Hi, next job: a standard-size hobby servo to go in our two-channel radio sets, one for steering and one for throttle in model cars and boats. We'll need 200,000 a year. It has to turn the usual plastic horn 90° each way. At 4.8 V I want 0.40 N m at stall, 0.14 N m held for as long as it takes, and 60° in 0.18 s. The receiver gives 4.8 to 6 V and 1 A at most, with a pulse every 20 ms: 1 to 2 ms means 45° each way, 0.5 to 2.5 ms means 90°. It sits in a closed, dry radio box where the air can reach 40 °C.

It must drop into existing models. The plate has a 39.5 x 19.5 mm cut-out and posts on 48 x 10 mm centres. The rubber grommets need 5.2 mm holes in the ears, open at the ends with 3.9 mm mouths. You have 28 mm of depth below the ears and 43 mm overall to the tip of the output. Horns have the 25-tooth, 5.9 mm spline and a 2.6 mm thread-forming screw. The receiver takes a three-way plug at 2.54 mm pitch on 0.64 mm pins, and can be 150 mm away. Keep the whole thing under 40 g with its lead.

The set sells on price, so aim for about $3.50 each, built and tested. We're a plastics moulder with a small turning and gear-cutting corner, and our finest hob is module 0.3. Assembly is hand work at benches, and I don't want anyone adjusting each servo with a screwdriver.

# The design

**What the numbers ask for**

The 0.40 N m is quoted at 4.8 V, but the receiver may give 6 V. Stall torque follows voltage, so at full duty the train would see 0.40 × 6 / 4.8 = 0.50 N m. I size the teeth at 0.52. On a horn's 10 mm hole that is a 52 N side load on the shaft.

A small brushed motor is the cheapest source of power. One 15.5 mm across and 15 mm long gives 2.3 mN m at stall and 13,600 rpm at 4.8 V. The speed target sets the ratio: 60° in 0.18 s is 333°/s, or 55.5 rpm, so 245 : 1. With 92% at each of four meshes, the stall torque is 2.3 mN m × 245 × 0.716 = 0.403 N m. On paper the torque is just reached, with almost nothing to spare for the resistance of lead and bridge. The speed is reached only without friction, so in practice it falls short.

The cut-out fixes the case at 38.5 x 18.5 mm, and the width then limits the motor. With 1.1 mm cup walls and their draft, the can has about 0.2 mm a side near the floor. More power would have to come from more current or from length, but a 20 mm can adds 5 mm to the height: 29.5 mm below the ears and 43.2 mm overall. Both miss, so I keep the short motor.

**Folding 245 : 1 into a narrow case**

Three stages would each need about 6.3 : 1. With a nine-tooth pinion that is a 56-tooth last wheel, 33.6 mm across at module 0.6. So there are four stages. Laid out in a line, their centres add up to 8.7 + 9 + 9 + 11 = 37.7 mm, longer than the inside of the case. I fold the train over two pins instead. The first and third gears turn on a centre pin, the second on a pin above the motor, and the wheels pass over each other with 0.4 mm between them.

The stages are 9 : 49, 10 : 49, 9 : 35 and 11 : 26. A 10 : 60 first stage at 8.7 mm centres needs module 0.249, finer than our hob, so I stay at 0.3. For the last stage, 13 : 42 at 11 mm centres gives a wheel with a pitch radius of 8.4 mm, and the cover leaves 8.35. The 26-tooth wheel is 16.2 mm across and clears the side walls by 0.2 mm. It also allows module 0.6 teeth, which the last mesh needs: 0.52 N m / 7.8 mm = 67 N on one tooth.

Price and mass both speak for moulded gears. A brass output wheel alone would add about 4.5 g (630 mm³ at 7.1 g/cm³ more), which uses up most of the 5 g left under the mass limit. Acetal is my choice for the first, second and output gears, where I estimate root stresses of up to 47 MPa in a 6 V stall. In the third gear they are 64 and 65 MPa, right at acetal's yield of 65, so that one is PA6-GF30. The motor pinion is hobbed brass, pressed on the 1 mm shaft.

**Holding the output**

Ball bearings would cost more than plain ones, and the set sells on price. Two identical brass bushes, 6 mm inside, 8 mm outside and 2.2 mm long, do the work. The upper sits in the cover and the shaft runs in its bore. The lower sits on a spigot of the frame and the output wheel runs round its outside, almost level with the tooth load. Play is 0.04 mm at each.

A potentiometer under the output reads the angle. Its flatted shaft pushes into a socket in the output gear, and its body floats 0.1 mm a side between two snap arms, so it takes no side load. Its track covers 110° each way. A lug on the output wheel meets two shoulders in the cover at 98°, which protects the track. In a 6 V stall the contact pressure there is 520 N mm / 14.7 mm³ = 35 MPa.

**Three mouldings and a closed floor**

The case is a deep cup, a thin frame and a cover with the ears. A tube with a bottom lid would give easier access to the board, but it adds a moulding, a tool and a seam. The price of the closed cup is a slack loop of lead inside, 42 mm long, so that the grommet can be seated while the cup is still off.

At 200,000 a year all three are injection moulded. The motor is screwed to the frame, so the frame is PA6-GF30, as is the cover that carries the ears. The cup mainly encloses and holds two case screws, so it is ABS, with one slide for the lead's window. Short lips locate the parts. The upper lips guide the cover before the pins reach their sockets.

Four 1.6 mm screws close the case. The two at the motor end go in from above and cut their thread in the cup. At the output end a head would run into the round deck over the output wheel, so those two go up from below, through flutes in the cup's corners.

**Keeping the motor cool**

Holding 0.14 N m takes 0.77 × 0.14 / 0.40 = 0.27 A. If the bridge gave one long pulse per 20 ms frame, the current would switch fully on and off, because the winding's time constant is only 1 mH / 6.2 Ω = 0.16 ms. At 6 V that is 6 × 0.27 = 1.6 W in a closed plastic case. Chopped at 20 kHz the current is smooth, and the loss is 0.27² × 6.2 = 0.45 W, somewhat more once warm. After 2 s of stall the controller cuts back to the lasting torque.

The same controller stores neutral and both ends, set through the lead at final test, so there is no trimmer. The 1 mm FR4 board lies on the motor's end cap and is soldered straight to the motor's tags and the potentiometer's legs. The only wires are the bought three-core lead and plug. A TPU grommet moulded onto the lead takes a pull on its inner flange.

**Putting it together**

Pins go into the frame, then motor and potentiometer from below. From above come the first gear, second gear, lower bush, output gear and third gear, whose wheel lies over the output's. After greasing, the cover goes on with its bush. Only then is the board soldered, when motor and potentiometer have found their places. The lead is threaded through the cup, the cup closes, and four screws, three labels and the plug finish it. For service, the same four screws open the case, but changing the motor or potentiometer means unsoldering the board.

**Check against the brief**

- Stall torque, 0.40 N m at 4.8 V: not shown. The sum has about 1% in hand, and it rests on 92% per mesh and leaves out lead and bridge. The new winding below raises the stall torque, which has to be worked out again with it and these losses, then tested.
- Speed, 60° in 0.18 s: missed. The sum uses the motor's free speed, and friction in the train will take some of it. Before release the same can must be wound with fewer turns of thicker wire, their number worked out from the friction measured; it will draw more current. The model still has the old winding.
- 0.14 N m held in 40 °C air: to be tested. I estimate 70 °C at the can and 66 °C at the cup.
- Travel of 90° each way: met, stops at 98°. How it follows the pulses depends on the controller's firmware, and is to be tested.
- Supply: not yet met, because the winding must still change. At nominal resistance and full duty a stall at 6 V would draw 6 / 6.2 + 0.01 = 0.98 A, so a winding 3% low would pass 1 A. The controller must therefore read the supply's voltage and cap the duty, so that the motor gets 5.7 V at most on average. With a winding 3% low, 6.0 Ω, a stall then draws no more than 5.7 / 6.0 + 0.01 = 0.96 A. The nominal one gives 0.40 × 5.7 / 4.8 = 0.48 N m, within the 0.52 that the teeth are sized for. Reversing at full speed would draw nearly 2 A, because the turning motor's own voltage adds to the supply's. While the motor turns against the drive, the controller must therefore take that voltage, worked out from the speed that the potentiometer shows, off the 5.7 V, and the current stays within the same 0.96 A. At full speed this leaves only a short through the bridge, which takes nothing from the receiver. The drive grows as the motor slows, and does not wait for rest, which a load pushing the horn back might never allow. The new winding draws more, so the cap has to be worked out again from its resistance, which is lowest in the cold. Neither measure is in the model yet, and both are to be tested with the new winding.
- Cut-out: met for the case, which clears it by 0.4 mm a side even over the labels. The grommet's nose stands 2.3 mm out of the end wall, so that end must go in first, tilted, which is to be tested on a plate.
- Ears, spline, horn screw and plug: met. The ears have 5.2 mm holes on 48 x 10 mm centres with 3.9 mm mouths, the spline 25 teeth across 5.9 mm, the screw a 2.2 mm bore, and the plug three ways at 2.54 mm for 0.64 mm pins.
- Depth and height: met, 24.5 and 38.2 mm against 28 and 43.
- Mass: met, 35 g with the lead.
- Lead: met. 230 mm less the inner loop leaves over 180 mm.
- Cost: not costed, so $3.50 isn't shown. Moulded gears, plain bushes, a brushed motor and direct soldering serve it, but bought parts, mouldings, bench time and final test have to be added up before release.
- Hob and bench work: met. No module is below 0.3, and nothing is adjusted by hand.

Weak spots still open: the root stresses ignore notches, and warm acetal is weaker. Both must go into the sums before release, as must the rotor's momentum in a run into the stops. Then 6 V stalls and runs into the stops need testing. The gear bores must hold +0.02 mm, finer than ordinary moulding. Core pins are sized at the first shots, and if that fails we ream. I expect about 1.2° of free play at the output; the brief sets no limit, so I have to ask you whether the steering can take it. There are no seals, so it depends on the dry radio box.

design.py (build123d, millimetres) builds the pieces and their assembly, and ends with product, the parts list, where each made piece names the folder of its shop programs. Its other words: bodies: what moves as one, the first standing still; joins: how the copies of a body hold; joints: a tree, each at 0 in the pose drawn; stops: copies that meet at the end of a range; couples: gears, screws, belts and cables; cables: drawn only; order: each copy with the way it comes from, and how far; show: about six seconds of the product at work; yearly: how many are made in a year; spec: the ratings, loads, sizes and flows of such a product; drives: what moves each axis; tools: tool points with their payload. Part 1 of 2:

FILE: design.py
"""Standard analogue RC servo: three moulded case parts, four spur stages (245 : 1), motor, potentiometer and board."""
import math

from build123d import *


# Case. Case parts and gears all take the cup's underside as z = 0.
CASE_L, CASE_W, CASE_H = 38.5, 18.5, 34.5
CORNER_R = 0.8
WALL = 1.0
CUP_WALL = 1.1
DRAFT, CUP_DRAFT, FINE_DRAFT, SHUT_OFF_DRAFT = 1.0, 0.7, 0.5, 3.0
LOWER_SEAM, UPPER_SEAM, SEAM_BREAK = 17.5, 21.2, 0.15
SCREW_X, SCREW_Y = 17.6, 7.3
SCREW_D, SCREW_PILOT, SCREW_CLEAR = 1.6, 1.3, 1.9
SCREW_HEAD_D, SCREW_HEAD_H = 2.8, 0.9
TOP_SCREW_L, BOTTOM_SCREW_L = 13.0, 11.0
LEAD_IN, SEAT_PLAY, ROOT_R = 0.3, 0.1, 0.3

# Axes, all on the long centre line
OUTPUT_X, CENTRE_X, END_X = 9.7, -1.3, -10.3
MOTOR_X = CENTRE_X - 8.7

# Case cup
FLUTE_R, FLUTE_TOP, FLUTE_WALL = 1.5, 13.8, 1.0
CUP_EDGE_R = 0.5
CUP_GATE_X, CUP_GATE_D, CUP_GATE_Z, CUP_DIMPLE_D, CUP_DIMPLE_DEPTH = -12.0, 1.4, 0.1, 2.4, 0.2
LEDGE_XS, LEDGE_W, LEDGE_REACH, LEDGE_PLAY = (-12.0, 0.0, 12.0), 1.1, 1.0, 0.25
LEAD_Z = 3.8
WINDOW_W, WINDOW_H, WINDOW_R = 6.2, 3.4, 1.0

# Gear frame, glass-filled like the cover because the warm motor is screwed to it
DECK_UNDER, DECK_TOP = 18.1, 19.3
POST_R = 1.8
LIP_T, LIP_PLAY, LOWER_LIP_H, UPPER_LIP_H, END_LIP_L = 1.1, 0.05, 1.0, 1.6, 9.0  # the upper lips guide the cover before the pins reach it
LOWER_LIP_SPANS = ((-5.0, 14.9),)
UPPER_LIP_SPANS = ((-15.6, -13.8), (1.8, 15.6))  # they leave room for the first and second wheel
LIP_WEB_SPANS = ((-16.0, -15.4), (15.4, 16.0))  # below the seam the upper lips run on into the corner posts
HOOD_R, HOOD_CEILING, HOOD_SHOULDER, HOOD_POST_R, HOOD_TOP = 3.0, 21.8, 22.7, 2.0, 24.6
WHEEL_ROOM_R = 7.8
PIN_BOSS_R, PIN_BOSS_TOP = 1.8, 19.9
PEDESTAL_R, PEDESTAL_TOP = 4.0, 23.0
ARM_W, ARM_T, ARM_TIP, BARB, ARM_WINDOW = 4.0, 0.95, 1.2, 0.4, 1.1
FENCE_L, FENCE_H, BARB_PLAY = 6.0, 2.0, 0.15
POT_PLAY, NECK_PLAY = 0.1, 0.15  # on each side: the potentiometer follows the output gear, and the bushes alone take side loads

# Gear cover
TAB_SPAN, TAB_UNDER, TAB_TOP, TAB_CORNER_R = 54.8, 24.5, 26.5, 0.8
MOUNT_X, MOUNT_Y, MOUNT_D, MOUNT_MOUTH = 48.0, 10.0, 5.2, 3.9  # standard servo pattern, 48 x 10, for rubber grommets
RIB_W, RIB_TIP = 1.2, 0.2
MAIN_DECK, SEAT_Z, SEAT_R = 27.3, 26.8, 1.9
ROUND_DECK_R, ROUND_DECK_Z = 10.3, 29.9
STEP_R, STEP_Z, STEP_EDGE = 6.3, 29.4, 0.5
PLATEAU_R, PLATEAU_Z, PLATEAU_EDGE, NOSE_R = 8.9, 32.0, 0.3, 3.4
PAD_L, PAD_W, PAD_Z, TONGUE_R = 8.8, 14.6, 32.5, 1.8
RECESS_L, RECESS_W, RECESS_DEPTH = 8.0, 13.8, 0.15
DIMPLE_X, DIMPLE_D, DIMPLE_DEPTH, PIP_D, PIP_H = -7.9, 2.0, 0.4, 0.9, 0.25
BOSS_R, BOSS_EDGE, SHAFT_HOLE = 5.9, 0.8, 6.2
COVER_WALL, ROUND_ROOM_R, BOSS_ROOM_R, NOSE_ROOM_R = 0.9, 8.9, 5.0, 2.55
STOP_R0, STOP_R1, STOP_FOOT_R, STOP_ANGLE, STOP_UNDER = 4.2, 5.5, 6.6, 20.0, 27.7
CENTRE_BOSS_R, END_BOSS_R, COVER_PILOT_TOP = 1.8, 1.5, 25.5

# Gear train: module, centre distance, and teeth, profile shift, tip and root diameter of pinion and wheel
# The shifts give the thicker tooth to the acetal gear where it meets PA6-GF30, and no wheel's tip touches its pinion's flank inside the base circle.
# Root stress in MPa in a stall at 6 V (0.52 N m), with one tooth carrying and the centres opened by the bearings' play.
# Acetal yields at 65; the third gear is PA6-GF30, which bears 100 when damp.
#   stage   pinion             wheel              contact ratio
#   1       15 brass           18 acetal          1.17
#   2       40 acetal          46 acetal          1.22
#   3       47 acetal          65 PA6-GF30        1.23
#   4       64 PA6-GF30        46 acetal          1.22
PRESSURE_ANGLE = 20.0
BACKLASH = 0.03  # with the bearings' play it leaves 1.2 degrees at the output
STAGE_1 = dict(module=0.3, centres=CENTRE_X - MOTOR_X, pinion=(9, 0.4, 3.5, 2.2), wheel=(49, -0.4, 15.04, 13.75))
STAGE_2 = dict(module=0.3, centres=CENTRE_X - END_X, pinion=(10, 0.45, 3.85, 2.58), wheel=(49, 0.08, 15.3, 14.0))
STAGE_3 = dict(module=0.4, centres=CENTRE_X - END_X, pinion=(9, 0.6, 4.7, 3.0), wheel=(35, -0.06, 14.85, 13.15))
STAGE_4 = dict(module=0.6, centres=OUTPUT_X - CENTRE_X, pinion=(11, -0.16, 7.75, 5.4), wheel=(26, 0.0, 16.2, 14.0))
END_PLAY, WHEEL_GAP = 0.1, 0.4  # at each thrust face, and between wheels that pass over each other
PIN_D, CENTRE_PIN_Z, CENTRE_PIN_L, END_PIN_Z, END_PIN_L, PIN_EDGE = 1.5, DECK_UNDER, 13.0, 22.7, 9.0, 0.1
PIN_SEAT_D, PIN_SOCKET_D = 1.485, 1.52  # each pin is pressed down to the floor of its seat in the frame, and slips into a blind socket in the cover
GEAR_BORE = 1.53  # formed on ground core pins, which are sized at the first shots to hold +0.02
PINION_Z, PINION_L, PINION_BORE, PINION_ENTRY_D, PINION_ENTRY_L = 19.6, 1.7, 0.985, 1.1, 0.7
FIRST_FACE, SECOND_FACE, THIRD_FACE, OUTPUT_FACE = 1.0, 1.3, 3.0, 4.2
FIRST_Z = PIN_BOSS_TOP + END_PLAY
SECOND_Z = FIRST_Z + FIRST_FACE + WHEEL_GAP
THIRD_Z = OUTPUT_Z = SECOND_Z + SECOND_FACE + WHEEL_GAP
THIRD_WHEEL_Z = OUTPUT_Z + OUTPUT_FACE + WHEEL_GAP
FIRST_TOP, BELL_TOP, TRAIN_TOP = THIRD_Z - END_PLAY, THIRD_WHEEL_Z - WHEEL_GAP, THIRD_WHEEL_Z + THIRD_FACE
BELL_R, BELL_EDGE, HUB_R = 4.3, 0.8, 1.8
DISH_R, DISH_DEPTH = 5.4, 1.2
SECOND_GATE_R, THIRD_GATE_R, GATE_D, GATE_SINK = 5.0, 3.5, 1.2, 0.1  # each gate's stub is drawn at the greatest height that it may have
GATE_DIMPLE_D, GATE_DIMPLE_DEPTH = 2.4, 0.5
COLLAR_D, COLLAR_PLAY = 6.6, 0.15
LUG_R, LUG_ANGLE, LUG_FOOT_R, LUG_FOOT_H = 4.75, 30.0, 6.4, 1.2
TRAVEL, OVERTRAVEL = 90.0, 8.0  # commanded each way from neutral, and from there on to the stop
BUSH_BORE, BUSH_D, BUSH_L, BUSH_PLAY = 6.0, 8.0, 2.2, 0.04  # the output gear's journal and bore are sized at the first shots too
UPPER_BUSH_Z, BUSH_EDGE = 31.1, 0.15
BUSH_GRIP, SEAT_RIBS, SEAT_RIB_ANGLE, SEAT_RELIEF = 0.08, 8, 15.0, 0.1  # each bush is pressed on ribs, and captive between shoulders

# Output spline: the usual 25-tooth servo spline, 5.9 across
SPLINE_D, SPLINE_ROOT_D, SPLINE_TEETH, SPLINE_Z, SPLINE_TOP, SPLINE_EDGE = 5.9, 5.45, 25, 34.2, 38.2, 0.5
MOUTH_D, MOUTH_DEPTH = 2.6, 2.0
HORN_PILOT, HORN_PILOT_DEPTH = 2.2, 7.0

# Motor
MOTOR_D, MOTOR_L, MOTOR_CAP_L, MOTOR_EDGE = 15.5, 15.0, 1.5, 1.0
MOTOR_BOSS_D, MOTOR_BOSS_H, MOTOR_REAR_H = 4.0, 1.0, 1.2
MOTOR_SHAFT_D, MOTOR_SHAFT_L, ARMATURE_D, ARMATURE_L = 1.0, 3.2, 7.6, 10.8
MOTOR_SCREW_Y, MOTOR_SCREW_D, MOTOR_SCREW_L, MOTOR_THREAD_L = 5.0, 1.6, 3.0, 2.5
MOTOR_HEAD_D, MOTOR_HEAD_H = 3.2, 1.3
TAG_Y, TAG_W, TAG_T, TAG_L = 5.5, 1.2, 0.3, 1.5

# Potentiometer
POT_W, POT_H, POT_BUSH_D, POT_BUSH_H = 11.0, 6.0, 4.2, 4.0
POT_SHAFT_D, POT_SHAFT_L, POT_FLAT, POT_FLAT_L = 3.0, 11.0, 2.2, 4.5
SOCKET_PLAY, CRUSH_R, CRUSH_PITCH, CRUSH_ANGLE = 0.2, 0.2, 1.6, 135.0
WIPER_D, WIPER_T, WIPER_Z = 8.2, 1.5, -3.0
LEG_Y, LEG_PITCH, LEG_D, LEG_END = -4.2, 2.5, 0.6, 1.6

# Control board
BOARD_T, BOARD_W, BOARD_X0, BOARD_X1 = 1.0, 15.4, -17.6, 14.3  # it ends 2.9 short of the grommet, so that the lead passes while the cup goes on
BOARD_TOP = DECK_UNDER - MOTOR_L  # it lies on the motor's end cap
BOARD_Z = BOARD_TOP - BOARD_T
BOARD_NOTCH_R, BOARD_MOTOR_HOLE, TAG_HOLE, LEG_HOLE, WIRE_HOLE = 2.9, 4.6, 1.5, 0.9, 0.7
WIRE_D, WIRE_X, WIRE_Y, WIRE_PITCH = 1.3, 12.2, 4.5, 1.5
CORES = {"yellow": 1, "red": 0, "black": -1}  # each core's place across the flat lead
WIRE_PADS = {colour: (WIRE_X, WIRE_Y + side * WIRE_PITCH) for colour, side in CORES.items()}

# Lead, grommet and plug
GROMMET_NOSE, GROMMET_RIM, GROMMET_TAPER = 2.3, 0.3, 13.0
FLANGE_RIM, FLANGE_T = 0.6, 0.8
PLUG_L, PLUG_W, PLUG_T, PLUG_PITCH, PLUG_PIN = 14.0, 7.9, 2.7, 2.54, 0.64  # three sockets at 2.54 for 0.64 square pins
PLUG_ROOM, CONTACT_L = 1.7, 10.0
PLUG_AT = (1.0, 12.6, PLUG_W / 2)
# The lead's middle core from its pad to the grommet: a loop of 42 mm, enough to seat the grommet while the cup is still off
SLACK_WAY = [(11.7, 4.5, 5.5), (10.4, 4.7, 7.6), (8.7, 5.1, 9.2), (6.2, 5.6, 10.8), (2.8, 5.5, 11.7), (0.3, 4.6, 11.2), (-1.3, 3.0, 9.7), (-1.5, 1.2, 7.8),
             (-0.3, -0.3, 6.1), (2.1, -1.2, 5.0), (6.1, -1.2, 4.9), (8.7, -0.7, 5.1), (11.0, -0.2, 5.0), (14.1, 0.1, 4.4), (17.0, 0, LEAD_Z)]
# The lead's middle core, wound twice round the cup as it is packed: x, y, z, and the ribbon's roll from lying flat
LEAD_WAY = [(21.5, 0, LEAD_Z, 0), (25.0, -1.7, 3.1, -30), (25.7, -5.0, 2.6, -45), (22.9, -8.7, 2.2, -55), (16.5, -11.8, 2.0, -50),
            (11.0, -12.2, 1.7, -45), (3.0, -11.0, 1.8, -55), (-7.0, -10.1, 2.0, -85), (-15.2, -10.3, 2.3, -90), (-19.5, -7.0, 2.6, -85),
            (-21.0, -0.5, 2.5, -70), (-20.9, 6.2, 2.2, -45), (-15.9, 11.3, 1.8, 35), (-7.0, 10.3, 3.2, 80), (3.0, 10.2, 6.2, 90),
            (15.1, 10.5, 9.0, 90), (19.9, 6.1, 9.8, 90), (20.3, 0.0, 10.2, 90), (19.8, -6.3, 10.4, 95), (15.3, -10.8, 9.9, 105),
            (8.5, -10.8, 9.2, 130), (0.0, -11.2, 8.3, 145), (-8.0, -11.3, 7.5, 145), (-15.5, -10.9, 6.8, 130), (-20.4, -8.5, 6.4, 105),
            (-23.6, -1.5, 6.6, 100), (-23.0, 4.6, 6.6, 90), (-18.5, 9.5, 6.8, 90), (-11.0, 12.0, 6.2, 90), (-4.5, 12.6, 4.4, 90)]

# Labels, left blank
LABEL_T, LABEL_R = 0.1, 0.9
TOP_LABEL_L, TOP_LABEL_W = 7.8, 13.4
SIDE_LABEL_L, SIDE_LABEL_H, SIDE_LABEL_Z = 9.0, 12.4, 10.9
FRONT_LABEL_L, FRONT_LABEL_H, FRONT_LABEL_Z = 12.0, 8.0, 6.0

UP = (Align.CENTER, Align.CENTER, Align.MIN)
DOWN = (Align.CENTER, Align.CENTER, Align.MAX)
CORNERS = [(sx, sy) for sx in (-1, 1) for sy in (-1, 1)]
MOTOR_END = [(-SCREW_X, y) for y in (-SCREW_Y, SCREW_Y)]
OUTPUT_END = [(SCREW_X, y) for y in (-SCREW_Y, SCREW_Y)]


def lean(height, angle):
    """How far a drafted wall leans over its height."""
    return height * math.tan(math.radians(angle))


def polar(r, degrees):
    return r * math.cos(math.radians(degrees)), r * math.sin(math.radians(degrees))


def level(z):
    return Plane.XY.offset(z)


def drafted(sketch, height, angle):
    """A level sketch extruded up or down, its sides leaning in by the angle."""
    with BuildPart() as prism:
        extrude(sketch, abs(height), dir=(0, 0, math.copysign(1, height)))
        draft(prism.faces().filter_by(Plane.XY, reverse=True), Plane(sketch.vertices()[0].center(), z_dir=(0, 0, height)), angle)
    return prism.part


def bore(d, depth, lead_in, taper=0.0, flare=0.6):
    """A flat-bottomed hole from z = 0 down, with a lead-in; it narrows by the taper."""
    with BuildPart() as hole:
        with BuildSketch(Plane.XZ):
            Polygon((0, 0), (0, -depth), (d / 2 - lean(depth, taper), -depth), (d / 2, -lead_in), (d / 2 + flare * lead_in, 0), align=None)
        revolve(axis=Axis.Z)
    return hole.part


def rings(part, z):
    """The whole circles among a part's edges at that height."""
    return part.edges().filter_by(GeomType.CIRCLE).filter_by_position(Axis.Z, z - 0.01, z + 0.01).filter_by(lambda edge: edge.is_closed)


def upward(x, y, z):
    """The place of a hole that is entered from below."""
    return Location((x, y, z), (180, 0, 0))


def case_outline(inset, r, z):
    with BuildSketch(level(z)) as outline:
        RectangleRounded(CASE_L - 2 * inset, CASE_W - 2 * inset, r)
    return outline.sketch


def corner_outlines(r, z):
    """Four corner pieces: round about each case screw, and open to the outside."""
    reach = 8.0
    with BuildSketch(level(z)) as corners:
        with Locations([(sx * (SCREW_X - r + reach / 2), sy * (SCREW_Y - r + reach / 2)) for sx, sy in CORNERS]):
            RectangleRounded(reach, reach, r)
    return corners.sketch


def room_outline(wall, post_r, z):
    """The inside of a case part: its walls, and a post at each corner."""
    with BuildSketch(level(z)) as room:
        Rectangle(CASE_L - 2 * wall, CASE_W - 2 * wall)
        add(corner_outlines(post_r, 0), mode=Mode.SUBTRACT)
    return room.sketch


def keyhole_outline(r, nose_r, z):
    """A round about the centre pin with a nose over the end pin."""
    with BuildSketch(level(z)) as keyhole:
        with Locations((CENTRE_X, 0)):
            Circle(r)
        SlotCenterPoint(((CENTRE_X + END_X) / 2, 0), (END_X, 0), 2 * nose_r)
        fillet([v for v in keyhole.vertices() if END_X + 0.1 < v.X < CENTRE_X], 0.4)
    return keyhole.sketch


def sector_outline(r0, r1, start, end, z, x=0.0):
    with BuildSketch(level(z).shift_origin((x, 0, z))) as sector:
        with BuildLine():
            inner = CenterArc((0, 0), r0, start, end - start)
            outer = CenterArc((0, 0), r1, start, end - start)
            Line(inner @ 0, outer @ 0)
            Line(inner @ 1, outer @ 1)
        make_face()
    return sector.sketch


def relief_outlines(r0, r1, z):
    """The grooves between the ribs of a bush's seat."""
    pitch = 360 / SEAT_RIBS
    with BuildSketch(level(z)) as grooves:
        for k in range(SEAT_RIBS):
            add(sector_outline(r0, r1, k * pitch + SEAT_RIB_ANGLE / 2, (k + 1) * pitch - SEAT_RIB_ANGLE / 2, 0, OUTPUT_X))
    return grooves.sketch


def gear_outline(stage, member, toward, z):
    """Involute teeth with round roots. A pinion points a tooth, and a wheel a gap, toward its mate."""
    module, (teeth, shift, tip_d, root_d), alpha = stage["module"], stage[member], math.radians(PRESSURE_ANGLE)
    base, tip, root = module * teeth / 2 * math.cos(alpha), tip_d / 2, root_d / 2
    involute = lambda a: math.tan(a) - a
    half = lambda r: math.degrees((math.pi / 2 + 2 * shift * math.tan(alpha) - BACKLASH / module / 2) / teeth + involute(alpha) - involute(math.acos(min(base / r, 1))))
    foot, pitch = max(base, root + 0.3 * module), 360 / teeth
    flank = (foot, foot + 0.45 * (tip - foot), tip)
    edges = []
    for k in range(teeth):
        mid = toward + pitch * (k + (0.5 if member == "wheel" else 0))
        for side in (-1, 1):
            edges.append(Edge.make_three_point_arc(*(polar(r, mid + side * half(r)) for r in flank)))
        edges.append(Edge.make_line(polar(tip, mid - half(tip)), polar(tip, mid + half(tip))))
        edges.append(Edge.make_three_point_arc(polar(foot, mid + half(foot)), polar(root, mid + pitch / 2), polar(foot, mid + pitch - half(foot))))
    with BuildSketch(level(z)) as gear:
        make_face(edges)
    return gear.sketch


def spline_outline(z):
    pitch = 360 / SPLINE_TEETH
    tooth = ((SPLINE_ROOT_D, -0.42), (SPLINE_D, -0.14), (SPLINE_D, 0.14), (SPLINE_ROOT_D, 0.42))
    with BuildSketch(level(z)) as spline:
        Polygon([polar(d / 2, pitch * (k + part)) for k in range(SPLINE_TEETH) for d, part in tooth], align=None)
    return spline.sketch


def flatted_outline(play, z):
    """The potentiometer's shaft, with its flat toward +x."""
    with BuildSketch(level(z)) as flatted:
        Circle((POT_SHAFT_D + play) / 2)
        with Locations((POT_FLAT - POT_SHAFT_D / 2 + play / 2, 0)):
            Rectangle(POT_SHAFT_D, 2 * POT_SHAFT_D, align=(Align.MIN, Align.CENTER), mode=Mode.SUBTRACT)
    return flatted.sketch


def lip_outlines(wall, spans, z):
    """Short lips that stand just inside the neighbouring part's side walls and its wall at the output end."""
    inset = wall + LIP_PLAY + LIP_T / 2
    with BuildSketch(level(z)) as lips:
        for x0, x1 in spans:
            with Locations([((x0 + x1) / 2, sy * (CASE_W / 2 - inset)) for sy in (-1, 1)]):
                Rectangle(x1 - x0, LIP_T)
        with Locations((CASE_L / 2 - inset, 0)):
            Rectangle(LIP_T, END_LIP_L)
    return lips.sketch


def make_case_cup():
    with BuildPart() as cup:
        add(drafted(case_outline(0, CORNER_R, LOWER_SEAM), -LOWER_SEAM, CUP_DRAFT))
        fillet(cup.edges().group_by(Axis.Z)[0], CUP_EDGE_R)
        # Corner flutes, in which the screws go up
        flute_foot = FLUTE_R + lean(FLUTE_TOP, FINE_DRAFT)
        for corner in corner_outlines(flute_foot, 0).faces():
            add(drafted(corner, FLUTE_TOP, FINE_DRAFT), mode=Mode.SUBTRACT)
        with BuildPart(mode=Mode.SUBTRACT) as room:
            add(drafted(case_outline(CUP_WALL, CORNER_R, LOWER_SEAM), CUP_WALL - LOWER_SEAM, CUP_DRAFT))
            for corner in corner_outlines(flute_foot + FLUTE_WALL, 0).faces():
                add(drafted(corner, LOWER_SEAM, FINE_DRAFT), mode=Mode.SUBTRACT)
            fillet(room.edges().group_by(Axis.Z)[0], ROOT_R)
        # The gate's stub stands in a dimple of the floor
        with Locations((CUP_GATE_X, 0, 0)):
            Cone(CUP_DIMPLE_D / 2, CUP_DIMPLE_D / 2 - CUP_DIMPLE_DEPTH, CUP_DIMPLE_DEPTH, align=UP, mode=Mode.SUBTRACT)
        with Locations((CUP_GATE_X, 0, CUP_GATE_Z)):
            Cylinder(CUP_GATE_D / 2, CUP_DIMPLE_DEPTH, align=UP)
        # Ledges catch the board in a knock; it hangs from the motor's tags and the potentiometer's legs
        inside = CASE_W / 2 - CUP_WALL - lean(LOWER_SEAM - BOARD_Z, CUP_DRAFT)
        with Locations([(x, sy * (inside - LEDGE_REACH / 2 + 0.2), CUP_WALL) for x in LEDGE_XS for sy in (-1, 1)]):
            Box(LEDGE_W, LEDGE_REACH + 0.4, BOARD_Z - LEDGE_PLAY - CUP_WALL, align=UP)
        # Window for the grommet
        with BuildSketch(Plane.YZ.offset(CASE_L / 2)):
            with Locations((0, LEAD_Z)):
                RectangleRounded(WINDOW_W, WINDOW_H, WINDOW_R)
        extrude(amount=-2 * CUP_WALL, mode=Mode.SUBTRACT)
        # The top screws cut their thread here; the bottom screws pass through
        with Locations([(x, y, LOWER_SEAM) for x, y in MOTOR_END]):
            add(bore(SCREW_PILOT, LOWER_SEAM - FLUTE_TOP, LEAD_IN, FINE_DRAFT), mode=Mode.SUBTRACT)
        with Locations([(x, y, LOWER_SEAM) for x, y in OUTPUT_END]):
            add(bore(SCREW_CLEAR, LOWER_SEAM - FLUTE_TOP, 0.1, FINE_DRAFT), mode=Mode.SUBTRACT)
    return cup.part


def make_gear_frame():
    parting, pot_under = LOWER_SEAM + SEAM_BREAK, DECK_UNDER - POT_H - BARB_PLAY
    arm_y = POT_W / 2 + POT_PLAY
    with BuildPart() as frame:
        add(drafted(case_outline(0, CORNER_R, parting), UPPER_SEAM - parting, FINE_DRAFT))
        chamfer(frame.edges().group_by(Axis.Z)[-1], SEAM_BREAK)
        add(drafted(case_outline(0, CORNER_R, parting), -SEAM_BREAK, 45))
        add(drafted(room_outline(WALL, POST_R, UPPER_SEAM), DECK_TOP - UPPER_SEAM, DRAFT), mode=Mode.SUBTRACT)
        extrude(room_outline(CUP_WALL + LIP_PLAY, POST_R, LOWER_SEAM), DECK_UNDER - LOWER_SEAM, mode=Mode.SUBTRACT)
        # Lips that guide cup and cover
        for lip in lip_outlines(CUP_WALL, LOWER_LIP_SPANS, LOWER_SEAM).faces():
            extrude(lip, DECK_UNDER - LOWER_SEAM)
            add(drafted(lip, -LOWER_LIP_H, DRAFT))
        chamfer(frame.edges().group_by(Axis.Z)[0], LEAD_IN)
        for lip in lip_outlines(COVER_WALL, UPPER_LIP_SPANS, DECK_TOP).faces():
            add(drafted(lip, UPPER_SEAM + UPPER_LIP_H - DECK_TOP, FINE_DRAFT))
        chamfer(frame.edges().group_by(Axis.Z)[-1], LEAD_IN)
        for web in lip_outlines(COVER_WALL, LIP_WEB_SPANS, DECK_TOP).faces():
            add(drafted(web, UPPER_SEAM - DECK_TOP, FINE_DRAFT))
        # Hood over the motor pinion, which carries the end pin, and pedestal under the output; both clear the first wheel
        with BuildPart():
            for x, r, top in ((END_X, HOOD_R, HOOD_SHOULDER), (END_X, HOOD_POST_R, HOOD_TOP), (OUTPUT_X, PEDESTAL_R, PEDESTAL_TOP)):
                with Locations((x, 0, DECK_TOP)):
                    Cone(r, r - lean(top - DECK_TOP, FINE_DRAFT), top - DECK_TOP, align=UP)
            with Locations((CENTRE_X, 0, DECK_TOP)):
                Cone(WHEEL_ROOM_R, WHEEL_ROOM_R + lean(HOOD_TOP - DECK_TOP, FINE_DRAFT), HOOD_TOP - DECK_TOP, align=UP, mode=Mode.SUBTRACT)
        with Locations(upward(MOTOR_X, 0, DECK_UNDER)):
            add(bore(MOTOR_BOSS_D + SEAT_PLAY / 2, HOOD_CEILING - DECK_UNDER, LEAD_IN, FINE_DRAFT), mode=Mode.SUBTRACT)
        with Locations((CENTRE_X, 0, DECK_TOP)):
            Cylinder(PIN_BOSS_R, PIN_BOSS_TOP - DECK_TOP, align=UP)
        # A pad under the deck, which follows the motor's rounded edge, gives the centre pin's seat its floor
        with BuildPart():
            with Locations((CENTRE_X, 0, DECK_UNDER)):
                Cylinder(PIN_BOSS_R, WALL, align=DOWN)
            with BuildPart(mode=Mode.SUBTRACT) as can:
                with Locations((MOTOR_X, 0, DECK_UNDER)):
                    Cylinder(MOTOR_D / 2 + SEAT_PLAY, WALL, align=DOWN)
                chamfer(rings(can, DECK_UNDER), 0.55 * MOTOR_EDGE)
        for x, top, floor in ((CENTRE_X, PIN_BOSS_TOP, CENTRE_PIN_Z), (END_X, HOOD_TOP, END_PIN_Z)):
            with Locations((x, 0, top)):
                add(bore(PIN_SEAT_D, top - floor, LEAD_IN), mode=Mode.SUBTRACT)
        # Ribbed spigot for the lower bush, bored for the potentiometer's neck and shaft
        with Locations((OUTPUT_X, 0, PEDESTAL_TOP)):
            Cylinder((BUSH_BORE + BUSH_GRIP) / 2, BUSH_L - END_PLAY, align=UP)
        chamfer(rings(frame, PEDESTAL_TOP + BUSH_L - END_PLAY), LEAD_IN)
        extrude(relief_outlines(BUSH_BORE / 2 - SEAT_RELIEF, PEDESTAL_R, PEDESTAL_TOP), BUSH_L, mode=Mode.SUBTRACT)
        with Locations(upward(OUTPUT_X, 0, DECK_UNDER)):
            add(bore(POT_BUSH_D + 2 * NECK_PLAY, POT_BUSH_H + LEAD_IN, LEAD_IN, FINE_DRAFT), mode=Mode.SUBTRACT)
            add(bore(POT_SHAFT_D + 2 * LEAD_IN, PEDESTAL_TOP + BUSH_L - DECK_UNDER, LEAD_IN, FINE_DRAFT), mode=Mode.SUBTRACT)
        # Two snap arms and two fences hold the potentiometer; a window in the deck lets the mould form each barb
        for sy in (-1, 1):
            with BuildPart():
                with BuildSketch(Plane.YZ.offset(OUTPUT_X)):
                    slope, tip = lean(POT_H, FINE_DRAFT), pot_under - ARM_TIP
                    Polygon([(sy * y, z) for y, z in ((arm_y + slope, DECK_UNDER), (arm_y, pot_under), (arm_y - BARB, pot_under), (arm_y - BARB, pot_under - LEAD_IN),
                                                      (arm_y + 0.1, tip), (arm_y + ARM_T - slope, tip), (arm_y + ARM_T + slope, DECK_UNDER))][::sy], align=None)
                extrude(amount=ARM_W / 2, both=True)
                with BuildSketch(level(DECK_UNDER)):
                    with Locations((OUTPUT_X, 0)):
                        Rectangle(ARM_W, CASE_W)
                extrude(amount=-POT_H - 2 * ARM_TIP, taper=SHUT_OFF_DRAFT, mode=Mode.INTERSECT)
            with Locations((OUTPUT_X, sy * (arm_y + slope - ARM_WINDOW / 2), DECK_UNDER)):
                Box(ARM_W, ARM_WINDOW, DECK_TOP - DECK_UNDER, align=UP, mode=Mode.SUBTRACT)
        with Locations([(OUTPUT_X + sx * (arm_y + LIP_T / 2), 0, DECK_UNDER) for sx in (-1, 1)]):
            Box(LIP_T, FENCE_L, FENCE_H, align=DOWN)
        with Locations([(MOTOR_X, y, DECK_UNDER) for y in (-MOTOR_SCREW_Y, MOTOR_SCREW_Y)]):
            Cylinder(MOTOR_SCREW_D / 2 + 0.1, DECK_TOP - DECK_UNDER, align=UP, mode=Mode.SUBTRACT)
        with Locations([upward(x, y, LOWER_SEAM) for x, y in MOTOR_END + OUTPUT_END]):
            add(bore(SCREW_CLEAR, UPPER_SEAM - LOWER_SEAM, 0.1, FINE_DRAFT), mode=Mode.SUBTRACT)
    return frame.part


def make_gear_cover():
    ceiling = PLATEAU_Z - WALL
    with BuildPart() as cover:
        # Tabs, main deck and round deck, all within one drafted outline
        with BuildSketch(level(TAB_UNDER)):
            RectangleRounded(TAB_SPAN, CASE_W, TAB_CORNER_R)
        extrude(amount=ROUND_DECK_Z - TAB_UNDER, taper=DRAFT)
        with BuildPart(mode=Mode.INTERSECT):
            with Locations((OUTPUT_X, 0, TAB_TOP)):
                Cone(ROUND_DECK_R, ROUND_DECK_R - lean(ROUND_DECK_Z - TAB_TOP, DRAFT), ROUND_DECK_Z - TAB_TOP, align=UP)
            with Locations((0, 0, TAB_TOP)):
                Box(CASE_L, 2 * CASE_W, SEAT_Z - TAB_TOP, align=UP)
            with BuildSketch(level(SEAT_Z)):
                with Locations((OUTPUT_X, 0)):
                    Rectangle(OUTPUT_X + CASE_L / 2, 2 * CASE_W, align=(Align.MAX, Align.CENTER))
                add(corner_outlines(SEAT_R, 0), mode=Mode.SUBTRACT)
            extrude(amount=MAIN_DECK - SEAT_Z)
            with BuildSketch(level(TAB_TOP)):
                Rectangle(CASE_L, 2 * CASE_W)
            extrude(amount=ROUND_DECK_Z - TAB_TOP, taper=DRAFT, mode=Mode.INTERSECT)
            with Locations((0, 0, TAB_UNDER)):
                Box(2 * TAB_SPAN, 2 * CASE_W, TAB_TOP - TAB_UNDER, align=UP)
        add(drafted(case_outline(0, CORNER_R, TAB_UNDER), UPPER_SEAM - TAB_UNDER, FINE_DRAFT))
        # Open mounting holes, and a rib along each tab
        with BuildSketch(level(TAB_UNDER)):
            with GridLocations(MOUNT_X, MOUNT_Y, 2, 2):
                Circle(MOUNT_D / 2)
            with GridLocations(TAB_SPAN, MOUNT_Y, 2, 2):
                Rectangle(TAB_SPAN - MOUNT_X, MOUNT_MOUTH)
        extrude(amount=TAB_TOP - TAB_UNDER, mode=Mode.SUBTRACT)
        with BuildSketch(Plane.XZ):
            root, tip = CASE_L / 2 - 0.1, TAB_SPAN / 2 - lean(TAB_TOP - TAB_UNDER, DRAFT)
            Polygon((root, TAB_TOP), (tip, TAB_TOP), (tip, TAB_TOP + RIB_TIP), (root + 0.1, MAIN_DECK), (root, MAIN_DECK), align=None)
            mirror(about=Plane.YZ)
        extrude(amount=RIB_W / 2, both=True)
        # Step over the second gear, plateau over the third, boss round the output
        with BuildPart() as step:
            with Locations((END_X, 0, MAIN_DECK)):
                Cone(STEP_R, STEP_R - lean(STEP_Z - MAIN_DECK, DRAFT), STEP_Z - MAIN_DECK, align=UP)
            fillet(step.edges().sort_by(Axis.Z)[-1], STEP_EDGE)
        with BuildPart() as plateau:
            add(drafted(keyhole_outline(PLATEAU_R, NOSE_R, MAIN_DECK), PLATEAU_Z - MAIN_DECK, DRAFT))
            fillet(plateau.edges().group_by(Axis.Z)[-1], PLATEAU_EDGE)
        with BuildPart() as boss:
            with Locations((OUTPUT_X, 0, ROUND_DECK_Z)):
                Cone(BOSS_R, BOSS_R - lean(CASE_H - ROUND_DECK_Z, DRAFT), CASE_H - ROUND_DECK_Z, align=UP)
            fillet(boss.edges().sort_by(Axis.Z)[-1], BOSS_EDGE)
        # Label pad with its recess and tongue; it also gives the pin sockets their floor
        with BuildSketch(level(PLATEAU_Z)):
            with Locations((CENTRE_X, 0)):
                RectangleRounded(PAD_L, PAD_W, 0.3)
            SlotCenterPoint(((CENTRE_X + END_X) / 2, 0), (END_X, 0), 2 * TONGUE_R)
        extrude(amount=PAD_Z - PLATEAU_Z)
        with BuildSketch(level(PAD_Z)):
            with Locations((CENTRE_X, 0)):
                RectangleRounded(RECESS_L, RECESS_W, LABEL_R)
        extrude(amount=-RECESS_DEPTH, mode=Mode.SUBTRACT)
        with Locations((DIMPLE_X, 0, PAD_Z - DIMPLE_DEPTH)):
            Cone(DIMPLE_D / 2 - 0.2, DIMPLE_D / 2, DIMPLE_DEPTH, align=UP, mode=Mode.SUBTRACT)
            Cylinder(PIP_D / 2, PIP_H, align=UP)
        # The room for the gears follows the outside, one wall in
        with BuildPart(mode=Mode.SUBTRACT) as room:
            extrude(keyhole_outline(PLATEAU_R - WALL, NOSE_ROOM_R, UPPER_SEAM), ceiling - UPPER_SEAM)
            for x, r, top in ((END_X, STEP_R - WALL, STEP_Z - WALL), (OUTPUT_X, ROUND_ROOM_R, ROUND_DECK_Z - WALL), (OUTPUT_X, BOSS_ROOM_R, ceiling)):
                with Locations((x, 0, UPPER_SEAM)):
                    Cylinder(r, top - UPPER_SEAM, align=UP)
            draft(room.faces().filter_by(Plane.XY, reverse=True), level(MAIN_DECK), FINE_DRAFT)
            with Locations((0, 0, UPPER_SEAM)):
                Box(CASE_L, CASE_W, MAIN_DECK - WALL - UPPER_SEAM, align=UP)
            add(drafted(room_outline(COVER_WALL, POST_R, UPPER_SEAM), ceiling - UPPER_SEAM, FINE_DRAFT), mode=Mode.INTERSECT)
        # Two stops for the lug on the output wheel
        stop = TRAVEL + OVERTRAVEL + LUG_ANGLE / 2
        for start in (stop, -stop - STOP_ANGLE):
            for r, top in ((STOP_R1, ceiling), (STOP_FOOT_R, ROUND_DECK_Z - WALL)):
                extrude(sector_outline(STOP_R0, r, start, start + STOP_ANGLE, STOP_UNDER, OUTPUT_X), top - STOP_UNDER)
        # Ribbed bush seat, shaft hole and pin sockets
        with Locations(upward(OUTPUT_X, 0, ceiling)):
            add(bore(BUSH_D - BUSH_GRIP, UPPER_BUSH_Z + BUSH_L - ceiling, 0.2), mode=Mode.SUBTRACT)
        extrude(relief_outlines(BUSH_BORE / 2, BUSH_D / 2 + SEAT_RELIEF, ceiling), UPPER_BUSH_Z + BUSH_L - ceiling, mode=Mode.SUBTRACT)
        with Locations((OUTPUT_X, 0, ceiling)):
            Cylinder(SHAFT_HOLE / 2, CASE_H - ceiling, align=UP, mode=Mode.SUBTRACT)
        for x, r, under, tip in ((CENTRE_X, CENTRE_BOSS_R, TRAIN_TOP - DISH_DEPTH + END_PLAY, CENTRE_PIN_Z + CENTRE_PIN_L),
                                 (END_X, END_BOSS_R, TRAIN_TOP + END_PLAY, END_PIN_Z + END_PIN_L)):
            with Locations((x, 0, under)):
                Cylinder(r, ceiling - under, align=UP)
            with Locations(upward(x, 0, under)):
                add(bore(PIN_SOCKET_D, tip + END_PLAY - under, LEAD_IN, flare=1), mode=Mode.SUBTRACT)
        # The top screws pass through; the bottom screws cut their thread here
        with Locations([upward(x, y, UPPER_SEAM) for x, y in MOTOR_END]):
            add(bore(SCREW_CLEAR, SEAT_Z - UPPER_SEAM, 0.1, FINE_DRAFT), mode=Mode.SUBTRACT)
        with Locations([upward(x, y, UPPER_SEAM) for x, y in OUTPUT_END]):
            add(bore(SCREW_PILOT + 0.1, COVER_PILOT_TOP - UPPER_SEAM, LEAD_IN, FINE_DRAFT), mode=Mode.SUBTRACT)
    return cover.part


def make_motor_pinion():
    with BuildPart() as pinion:
        extrude(gear_outline(STAGE_1, "pinion", 0, 0), PINION_L)
        Hole(PINION_BORE / 2)
        # A wider entry starts it square on the shaft, and keeps the pressing force low
        Cylinder(PINION_ENTRY_D / 2, PINION_ENTRY_L, align=UP, mode=Mode.SUBTRACT)
    return pinion.part


def make_first_gear():
    with BuildPart() as gear:
        extrude(gear_outline(STAGE_1, "wheel", 180, FIRST_Z), FIRST_FACE)
        extrude(gear_outline(STAGE_2, "pinion", 180, FIRST_Z + FIRST_FACE), FIRST_TOP - FIRST_Z - FIRST_FACE)
        with Locations(upward(0, 0, FIRST_Z)):
            add(bore(GEAR_BORE, FIRST_TOP - FIRST_Z, LEAD_IN), mode=Mode.SUBTRACT)
    return gear.part


def make_second_gear():
    """A bell that sits over the frame's hood: the wheel at its rim, the pinion on its crown. A long hub keeps it upright on the pin."""
    crown, hub_under = BELL_TOP - WALL, HOOD_TOP + END_PLAY
    with BuildPart() as gear:
        extrude(gear_outline(STAGE_2, "wheel", 0, SECOND_Z), SECOND_FACE)
        with Locations((0, 0, SECOND_Z)):
            Cone(BELL_R, BELL_R - lean(BELL_TOP - SECOND_Z, DRAFT), BELL_TOP - SECOND_Z, align=UP)
            Cone(BELL_R - WALL, BELL_R - WALL - lean(crown - SECOND_Z, DRAFT), crown - SECOND_Z, align=UP, mode=Mode.SUBTRACT)
        fillet(rings(gear, BELL_TOP), BELL_EDGE)
        fillet(rings(gear, crown) + rings(gear, SECOND_Z + SECOND_FACE), ROOT_R)
        extrude(gear_outline(STAGE_3, "pinion", 0, BELL_TOP), TRAIN_TOP - BELL_TOP)
        with Locations((0, 0, hub_under)):
            Cylinder(HUB_R, crown - hub_under, align=UP)
        with Locations(upward(0, 0, hub_under)):
            add(bore(GEAR_BORE, TRAIN_TOP - hub_under, LEAD_IN), mode=Mode.SUBTRACT)
        # The gate's stub stands in a dimple, clear of the first wheel
        with Locations((SECOND_GATE_R, 0, SECOND_Z)):
            Cone(GATE_DIMPLE_D / 2, GATE_DIMPLE_D / 2 - 0.2, GATE_DIMPLE_DEPTH, align=UP, mode=Mode.SUBTRACT)
        with Locations((SECOND_GATE_R, 0, SECOND_Z + GATE_SINK)):
            Cylinder(GATE_D / 2, GATE_DIMPLE_DEPTH, align=UP)
    return gear.part


def make_third_gear():
    with BuildPart() as gear:
        extrude(gear_outline(STAGE_4, "pinion", 0, THIRD_Z), THIRD_WHEEL_Z - THIRD_Z)
        extrude(gear_outline(STAGE_3, "wheel", 180, THIRD_WHEEL_Z), TRAIN_TOP - THIRD_WHEEL_Z)
        with Locations((0, 0, TRAIN_TOP)):
            Cone(DISH_R - 0.2, DISH_R, DISH_DEPTH, align=DOWN, mode=Mode.SUBTRACT)
        fillet(rings(gear, TRAIN_TOP - DISH_DEPTH), ROOT_R)
        # The gate's stub stands in the dish, clear of the cover
        with Locations((THIRD_GATE_R, 0, TRAIN_TOP - GATE_SINK)):
            Cylinder(GATE_D / 2, DISH_DEPTH, align=DOWN)
        with Locations(upward(0, 0, THIRD_Z)):
            add(bore(GEAR_BORE, TRAIN_TOP - THIRD_Z, LEAD_IN), mode=Mode.SUBTRACT)
    return gear.part


def make_output_gear():
    wheel_top, collar_top, ceiling = OUTPUT_Z + OUTPUT_FACE, UPPER_BUSH_Z - COLLAR_PLAY, PEDESTAL_TOP + BUSH_L + END_PLAY
    with BuildPart() as gear:
        # Spline with its broken top edge
        extrude(spline_outline(SPLINE_Z), SPLINE_TOP - SPLINE_Z)
        with BuildPart(mode=Mode.INTERSECT) as crown:
            with Locations((0, 0, SPLINE_Z)):
                Cylinder(SPLINE_D / 2 + 0.1, SPLINE_TOP - SPLINE_Z, align=UP)
            chamfer(crown.edges().sort_by(Axis.Z)[-1], SPLINE_EDGE)
        # Journal, collar, stop lug and wheel
        with Locations((0, 0, collar_top)):
            Cylinder((BUSH_BORE - BUSH_PLAY) / 2, SPLINE_Z - collar_top, align=UP)
        with Locations((0, 0, wheel_top)):
            Cone(COLLAR_D / 2, COLLAR_D / 2 - lean(collar_top - wheel_top, FINE_DRAFT), collar_top - wheel_top, align=UP)
        for r, height in ((LUG_R, TRAIN_TOP - wheel_top), (LUG_FOOT_R, LUG_FOOT_H)):
            extrude(sector_outline(COLLAR_D / 2 - 0.5, r, -LUG_ANGLE / 2, LUG_ANGLE / 2, wheel_top), height)
        extrude(gear_outline(STAGE_4, "wheel", 180, OUTPUT_Z), OUTPUT_FACE)
        # From below: the bore that runs on the lower bush, and the socket for the potentiometer, in which four crush ribs centre its shaft and take up the play
        with Locations(upward(0, 0, OUTPUT_Z)):
            add(bore(BUSH_D + BUSH_PLAY, ceiling - OUTPUT_Z, LEAD_IN), mode=Mode.SUBTRACT)
        with BuildSketch(level(ceiling)):
            add(flatted_outline(SOCKET_PLAY, 0))
            for sy in (-1, 1):
                with Locations((POT_FLAT - POT_SHAFT_D / 2 + SOCKET_PLAY / 2, sy * CRUSH_PITCH / 2), polar((POT_SHAFT_D + SOCKET_PLAY) / 2, sy * CRUSH_ANGLE)):
                    Circle(CRUSH_R, mode=Mode.SUBTRACT)
        extrude(amount=DECK_UNDER + POT_SHAFT_L + WHEEL_GAP - ceiling, mode=Mode.SUBTRACT)
        with Locations((0, 0, ceiling)):
            Cone(POT_SHAFT_D / 2 + LEAD_IN, POT_SHAFT_D / 2 - 0.9, 0.7, align=UP, mode=Mode.SUBTRACT)
        # Bore for the horn's 2.6 thread-forming screw
        with Locations((0, 0, SPLINE_TOP)):
            Cone(HORN_PILOT / 2 - 0.1, MOUTH_D / 2, MOUTH_DEPTH, align=DOWN, mode=Mode.SUBTRACT)
            add(bore(HORN_PILOT, HORN_PILOT_DEPTH, LEAD_IN, FINE_DRAFT), mode=Mode.SUBTRACT)
    return gear.part


def make_output_bush():
    with BuildPart() as bush:
        with BuildSketch():
            Circle(BUSH_D / 2)
            Circle(BUSH_BORE / 2, mode=Mode.SUBTRACT)
        extrude(amount=BUSH_L)
        chamfer(rings(bush, BUSH_L), BUSH_EDGE)
    return bush.part


def flat_lead(reach):
    """A straight length of the lead, so far each way along x."""
    with BuildPart() as lead:
        with BuildSketch(Plane.YZ):
            SlotOverall(len(CORES) * WIRE_D, WIRE_D)
        extrude(amount=reach, both=True)
    return lead.part


def make_grommet():
    """Along x, from the outer face of the cup's end wall. It is moulded onto the lead and bonds to it; it goes in nose first from inside, and its flange takes a pull."""
    with BuildPart() as grommet:
        with BuildSketch(Plane.YZ):
            RectangleRounded(WINDOW_W + 2 * GROMMET_RIM, WINDOW_H + 2 * GROMMET_RIM, WINDOW_R + GROMMET_RIM)
        extrude(amount=GROMMET_NOSE, taper=GROMMET_TAPER)
        with BuildSketch(Plane.YZ):
            RectangleRounded(WINDOW_W, WINDOW_H, WINDOW_R)
        extrude(amount=-CUP_WALL)
        with BuildSketch(Plane.YZ.offset(-CUP_WALL)):
            RectangleRounded(WINDOW_W + 2 * FLANGE_RIM, WINDOW_H + 2 * FLANGE_RIM, WINDOW_R + FLANGE_RIM)
        extrude(amount=-FLANGE_T, taper=GROMMET_TAPER)
        add(flat_lead(GROMMET_NOSE + 1), mode=Mode.SUBTRACT)
    return grommet.part


def make_control_board():
    with BuildPart() as board:
        with BuildSketch() as outline:
            with Locations(((BOARD_X0 + BOARD_X1) / 2, 0)):
                Rectangle(BOARD_X1 - BOARD_X0, BOARD_W)
            add(corner_outlines(BOARD_NOTCH_R, 0), mode=Mode.SUBTRACT)
            with Locations((MOTOR_X, 0)):
                Circle(BOARD_MOTOR_HOLE / 2, mode=Mode.SUBTRACT)
                with GridLocations(0, 2 * TAG_Y, 1, 2):
                    Circle(TAG_HOLE / 2, mode=Mode.SUBTRACT)
            with Locations((OUTPUT_X, LEG_Y)):
                with GridLocations(LEG_PITCH, 0, 3, 1):
                    Circle(LEG_HOLE / 2, mode=Mode.SUBTRACT)
            with Locations(list(WIRE_PADS.values())):
                Circle(WIRE_HOLE / 2, mode=Mode.SUBTRACT)
        extrude(amount=BOARD_T)
    return board.part


def label(length, width):
    with BuildPart() as film:
        with BuildSketch():
            RectangleRounded(length, width, LABEL_R)
        extrude(amount=LABEL_T)
    return film.part


def make_top_label():
    return label(TOP_LABEL_L, TOP_LABEL_W)


def make_side_label():
    return label(SIDE_LABEL_L, SIDE_LABEL_H)


def make_front_label():
    return label(FRONT_LABEL_L, FRONT_LABEL_H)


# Bought parts

def make_motor():
    """The can's front lies on z = 0."""
    with BuildPart() as motor:
        Cylinder(MOTOR_D / 2, MOTOR_L, align=DOWN)
        fillet(motor.edges().sort_by(Axis.Z)[-1], MOTOR_EDGE)
        with BuildSketch(level(MOTOR_CAP_L - MOTOR_L)):
            Circle(MOTOR_D / 2)
            Circle(MOTOR_D / 2 - 0.15, mode=Mode.SUBTRACT)
        extrude(amount=-MOTOR_CAP_L, mode=Mode.SUBTRACT)
        Cylinder(MOTOR_BOSS_D / 2, MOTOR_BOSS_H, align=UP)
        with Locations((0, 0, -MOTOR_L)):
            Cylinder(MOTOR_BOSS_D / 2, MOTOR_REAR_H, align=DOWN)
            with GridLocations(0, 2 * TAG_Y, 1, 2):
                Box(TAG_W, TAG_T, TAG_L, align=DOWN)
        with GridLocations(0, 2 * MOTOR_SCREW_Y, 1, 2):
            Cylinder(MOTOR_SCREW_D / 2, MOTOR_THREAD_L, align=DOWN, mode=Mode.SUBTRACT)
        Hole(MOTOR_SHAFT_D / 2 + 0.02)
        with Locations((0, 0, -MOTOR_L / 2)):
            Cylinder(ARMATURE_D / 2 + 2 * END_PLAY, ARMATURE_L + 2 * END_PLAY, mode=Mode.SUBTRACT)
    return motor.part


def make_motor_rotor():
    """The shaft shows at the rear bearing, where an anvil backs it while the pinion is pressed on."""
    with BuildPart() as rotor:
        with Locations((0, 0, MOTOR_SHAFT_L)):
            Cylinder(MOTOR_SHAFT_D / 2, MOTOR_SHAFT_L + MOTOR_L + MOTOR_REAR_H, align=DOWN)
        chamfer(rings(rotor, MOTOR_SHAFT_L), 0.1)
        with Locations((0, 0, -MOTOR_L / 2)):
            Cylinder(ARMATURE_D / 2, ARMATURE_L)
    return rotor.part


def make_potentiometer():
    """The body's front lies on z = 0; three long legs reach down through the board."""
    with BuildPart() as pot:
        with BuildSketch():
            RectangleRounded(POT_W, POT_W, 0.8)
        extrude(amount=-POT_H)
        Cylinder(POT_BUSH_D / 2, POT_BUSH_H, align=UP)
        chamfer(pot.edges().sort_by(Axis.Z)[-1], LEAD_IN)
        with Locations((0, LEG_Y, -POT_H)):
            with GridLocations(LEG_PITCH, 0, 3, 1):
                Cylinder(LEG_D / 2, DECK_UNDER - POT_H - LEG_END, align=DOWN)
        with Locations((0, 0, WIPER_Z - END_PLAY)):
            Cylinder(POT_SHAFT_D / 2 + 0.02, POT_H + POT_BUSH_H, align=UP, mode=Mode.SUBTRACT)
            Cylinder(WIPER_D / 2 + END_PLAY, WIPER_T + 2 * END_PLAY, align=UP, mode=Mode.SUBTRACT)
    return pot.part


def make_potentiometer_shaft():
    with BuildPart() as shaft:
        with Locations((0, 0, WIPER_Z)):
            Cylinder(WIPER_D / 2, WIPER_T, align=UP)
            Cylinder(POT_SHAFT_D / 2, POT_SHAFT_L - POT_FLAT_L - WIPER_Z, align=UP)
        extrude(flatted_outline(0, POT_SHAFT_L - POT_FLAT_L), POT_FLAT_L)
        chamfer(shaft.edges().group_by(Axis.Z)[-1], 0.2)
    return shaft.part


def pan_screw(d, length, head_d, head_h, point):
    """A pan head with a cross recess; the head bears on z = 0."""
    with BuildPart() as screw:
        Cylinder(head_d / 2, head_h, align=UP)
        fillet(screw.edges().sort_by(Axis.Z)[-1], 0.55 * head_h)
        Cylinder(d / 2, length, align=DOWN)
        chamfer(screw.edges().sort_by(Axis.Z)[0], point)
        for plane in (Plane.XZ, Plane.YZ):
            with BuildSketch(plane):
                Polygon((-0.32 * head_d, head_h), (-0.1 * head_d, 0.15 * head_h), (0.1 * head_d, 0.15 * head_h), (0.32 * head_d, head_h), align=None)
            extrude(amount=0.07 * head_d, both=True, mode=Mode.SUBTRACT)
    return screw.part


def make_top_screw():
    return pan_screw(SCREW_D, TOP_SCREW_L, SCREW_HEAD_D, SCREW_HEAD_H, 0.3)


def make_bottom_screw():
    return pan_screw(SCREW_D, BOTTOM_SCREW_L, SCREW_HEAD_D, SCREW_HEAD_H, 0.3)


def make_motor_screw():
    return pan_screw(MOTOR_SCREW_D, MOTOR_SCREW_L, MOTOR_HEAD_D, MOTOR_HEAD_H, 0.2)

def dowel(length):
    with BuildPart() as pin:
        Cylinder(PIN_D / 2, length, align=UP)
        chamfer(pin.edges().filter_by(GeomType.CIRCLE), PIN_EDGE)
    return pin.part


def make_centre_pin():
    return dowel(CENTRE_PIN_L)


def make_end_pin():
    return dowel(END_PIN_L)


def make_plug():
    """Along +x from the end where the wires enter; two bevelled edges key it."""
    with BuildPart() as plug:
        Box(PLUG_L, PLUG_W, PLUG_T, align=(Align.MIN, Align.CENTER, Align.CENTER))
        chamfer(plug.edges().filter_by(Axis.X).group_by(Axis.Z)[-1], 0.6)
        with GridLocations(0, PLUG_PITCH, 1, 3):
            Box(PLUG_L - 1, PLUG_ROOM, PLUG_ROOM, align=(Align.MIN, Align.CENTER, Align.CENTER), mode=Mode.SUBTRACT)
            Box(PLUG_L, PLUG_PIN + 0.3, PLUG_PIN + 0.3, align=(Align.MIN, Align.CENTER, Align.CENTER), mode=Mode.SUBTRACT)
    return plug.part


def make_plug_contact():
    with BuildPart() as contact:
        with BuildSketch(Plane.YZ):
            Rectangle(PLUG_ROOM, PLUG_ROOM)
            Rectangle(PLUG_PIN, PLUG_PIN, mode=Mode.SUBTRACT)
        extrude(amount=CONTACT_L)
    return contact.part


def heading(points, k):
    """The direction of a way at its k-th point."""
    return ((points[k + 1] - points[k]).normalized() + (points[k] - points[k - 1]).normalized()).normalized()


def core(colour):
    """One core of the flat lead, from its pad round the slack loop, through the grommet and round the cup to its contact in the plug."""
    side, plug, window = CORES[colour], Vector(PLUG_AT), Vector(CASE_L / 2, 0, LEAD_Z)
    inner = [Vector(WIRE_X, WIRE_Y, BOARD_TOP), *map(Vector, SLACK_WAY), window]
    way = [(Vector(*WIRE_PADS[colour], BOARD_TOP), Vector(0, 0, 1))]
    for k in range(1, len(inner) - 1):
        pitch = WIRE_PITCH if inner[k].X < WIRE_X else WIRE_D  # the cores are parted along the loop
        way.append((inner[k] + Vector(0, side * pitch, 0), heading(inner, k)))
    middle = [window, *(Vector(p[:3]) for p in LEAD_WAY), plug]
    for k, (*_, roll) in enumerate(LEAD_WAY, 1):
        along = heading(middle, k) if k > 1 else Vector(1, 0, 0)
        outward = Vector(0, 0, 1).cross(along).normalized()
        flat, upright = polar(side * WIRE_D, roll)
        way.append((middle[k] + outward * flat + along.cross(outward) * upright, along))
    way += [(plug + Vector(x, 0, side * PLUG_PITCH), Vector(1, 0, 0)) for x in (0, PLUG_L - 1 - CONTACT_L)]
    return [["case", [round(v, 2) for v in at], [round(v, 3) for v in along]] for at, along in way]


def ratio(stage):
    return stage["wheel"][0] / stage["pinion"][0]


if __name__ == "__main__":
    bush, motor_screw, top_screw, bottom_screw, contact = make_output_bush(), make_motor_screw(), make_top_screw(), make_bottom_screw(), make_plug_contact()
    end_wall = CASE_L / 2 - lean(LOWER_SEAM - LEAD_Z, CUP_DRAFT)
    side_wall = CASE_W / 2 - lean(LOWER_SEAM - SIDE_LABEL_Z, CUP_DRAFT)
    front_wall = lean(LOWER_SEAM - FRONT_LABEL_Z, CUP_DRAFT) - CASE_W / 2
    assembly = Compound(children=[
        Location((0, 0, 0)) * make_case_cup(),  # Case cup-1
        Location((0, 0, 0)) * make_gear_frame(),  # Gear frame-1
        Location((0, 0, 0)) * make_gear_cover(),  # Gear cover-1
        Location((end_wall, 0, LEAD_Z), (0, CUP_DRAFT, 0)) * make_grommet(),  # Grommet-1
        Location((0, 0, BOARD_Z)) * make_control_board(),  # Control board-1
        Location((MOTOR_X, 0, DECK_UNDER)) * make_motor(),  # Motor-1
        Location((MOTOR_X, 0, DECK_UNDER)) * make_motor_rotor(),  # Motor rotor-1
        Location((MOTOR_X, 0, PINION_Z)) * make_motor_pinion(),  # Motor pinion-1
        *[Location((MOTOR_X, y, DECK_TOP)) * motor_screw for y in (-MOTOR_SCREW_Y, MOTOR_SCREW_Y)],  # Motor screw
        Location((OUTPUT_X, 0, DECK_UNDER)) * make_potentiometer(),  # Potentiometer-1
        Location((OUTPUT_X, 0, DECK_UNDER)) * make_potentiometer_shaft(),  # Potentiometer shaft-1
        Location((CENTRE_X, 0, CENTRE_PIN_Z)) * make_centre_pin(),  # Centre pin-1
        Location((END_X, 0, END_PIN_Z)) * make_end_pin(),  # End pin-1
        Location((CENTRE_X, 0, 0)) * make_first_gear(),  # First gear-1
        Location((END_X, 0, 0)) * make_second_gear(),  # Second gear-1
        Location((CENTRE_X, 0, 0)) * make_third_gear(),  # Third gear-1
        Location((OUTPUT_X, 0, 0)) * make_output_gear(),  # Output gear-1
        upward(OUTPUT_X, 0, PEDESTAL_TOP + BUSH_L) * bush,  # Output bush-1
        Location((OUTPUT_X, 0, UPPER_BUSH_Z)) * bush,  # Output bush-2
        *[Location((x, y, SEAT_Z), (0, 0, 30)) * top_screw for x, y in MOTOR_END],  # Top screw
        *[Location((x, y, FLUTE_TOP), (180, 0, 0)) * bottom_screw for x, y in OUTPUT_END],  # Bottom screw
        Location((CENTRE_X, 0, PAD_Z - RECESS_DEPTH)) * make_top_label(),  # Top label-1
        Location((0, side_wall, SIDE_LABEL_Z), (-90 - CUP_DRAFT, 0, 0)) * make_side_label(),  # Side label-1
        Location((0, front_wall, FRONT_LABEL_Z), (90 + CUP_DRAFT, 0, 0)) * make_front_label(),  # Front label-1
        Location(PLUG_AT, (-90, 0, 0)) * make_plug(),  # Plug-1
        *[Location(Vector(PLUG_AT) + Vector(PLUG_L - 1 - CONTACT_L, 0, k * PLUG_PITCH)) * contact for k in (-1, 0, 1)],  # Plug contact
    ])

MOTOR = "brushed DC servo motor 15.5 x 15, 4.8 to 6 V, 6.2 ohm, 1 mH; at 4.8 V 13600 rpm, 2.3 mN m and 0.77 A at stall"
POTENTIOMETER = "servo potentiometer 11 mm, 5k linear, 220 deg, flatted 3 mm shaft, long legs"
PLUG = "servo lead 230 mm, 3 x 26 AWG, with its 2.54 mm plug connector, 3 A"
Z = [0, 0, 1]


def case_screw(length):
    return {"bought": f"precision thread-forming screw {SCREW_D:g} x {length:g}, cross-recessed pan head 2.8", "material": "steel", "finish": "blackened steel", "grams": round(0.04 + 0.014 * length, 2),
            "threads": [{"male": True, "d": SCREW_D, "pitch": -0.5, "from": [0, 0, 0], "to": [0, 0, -length]}]}


def from_above(*copies, travel=20):
    return {"put": list(copies), "from": Z, "travel": travel}


def from_below(*copies, travel=25):
    return {"put": list(copies), "from": [0, 0, -1], "travel": travel}


product = {
    "name": "Standard analogue RC servo",
    "yearly": 200000,
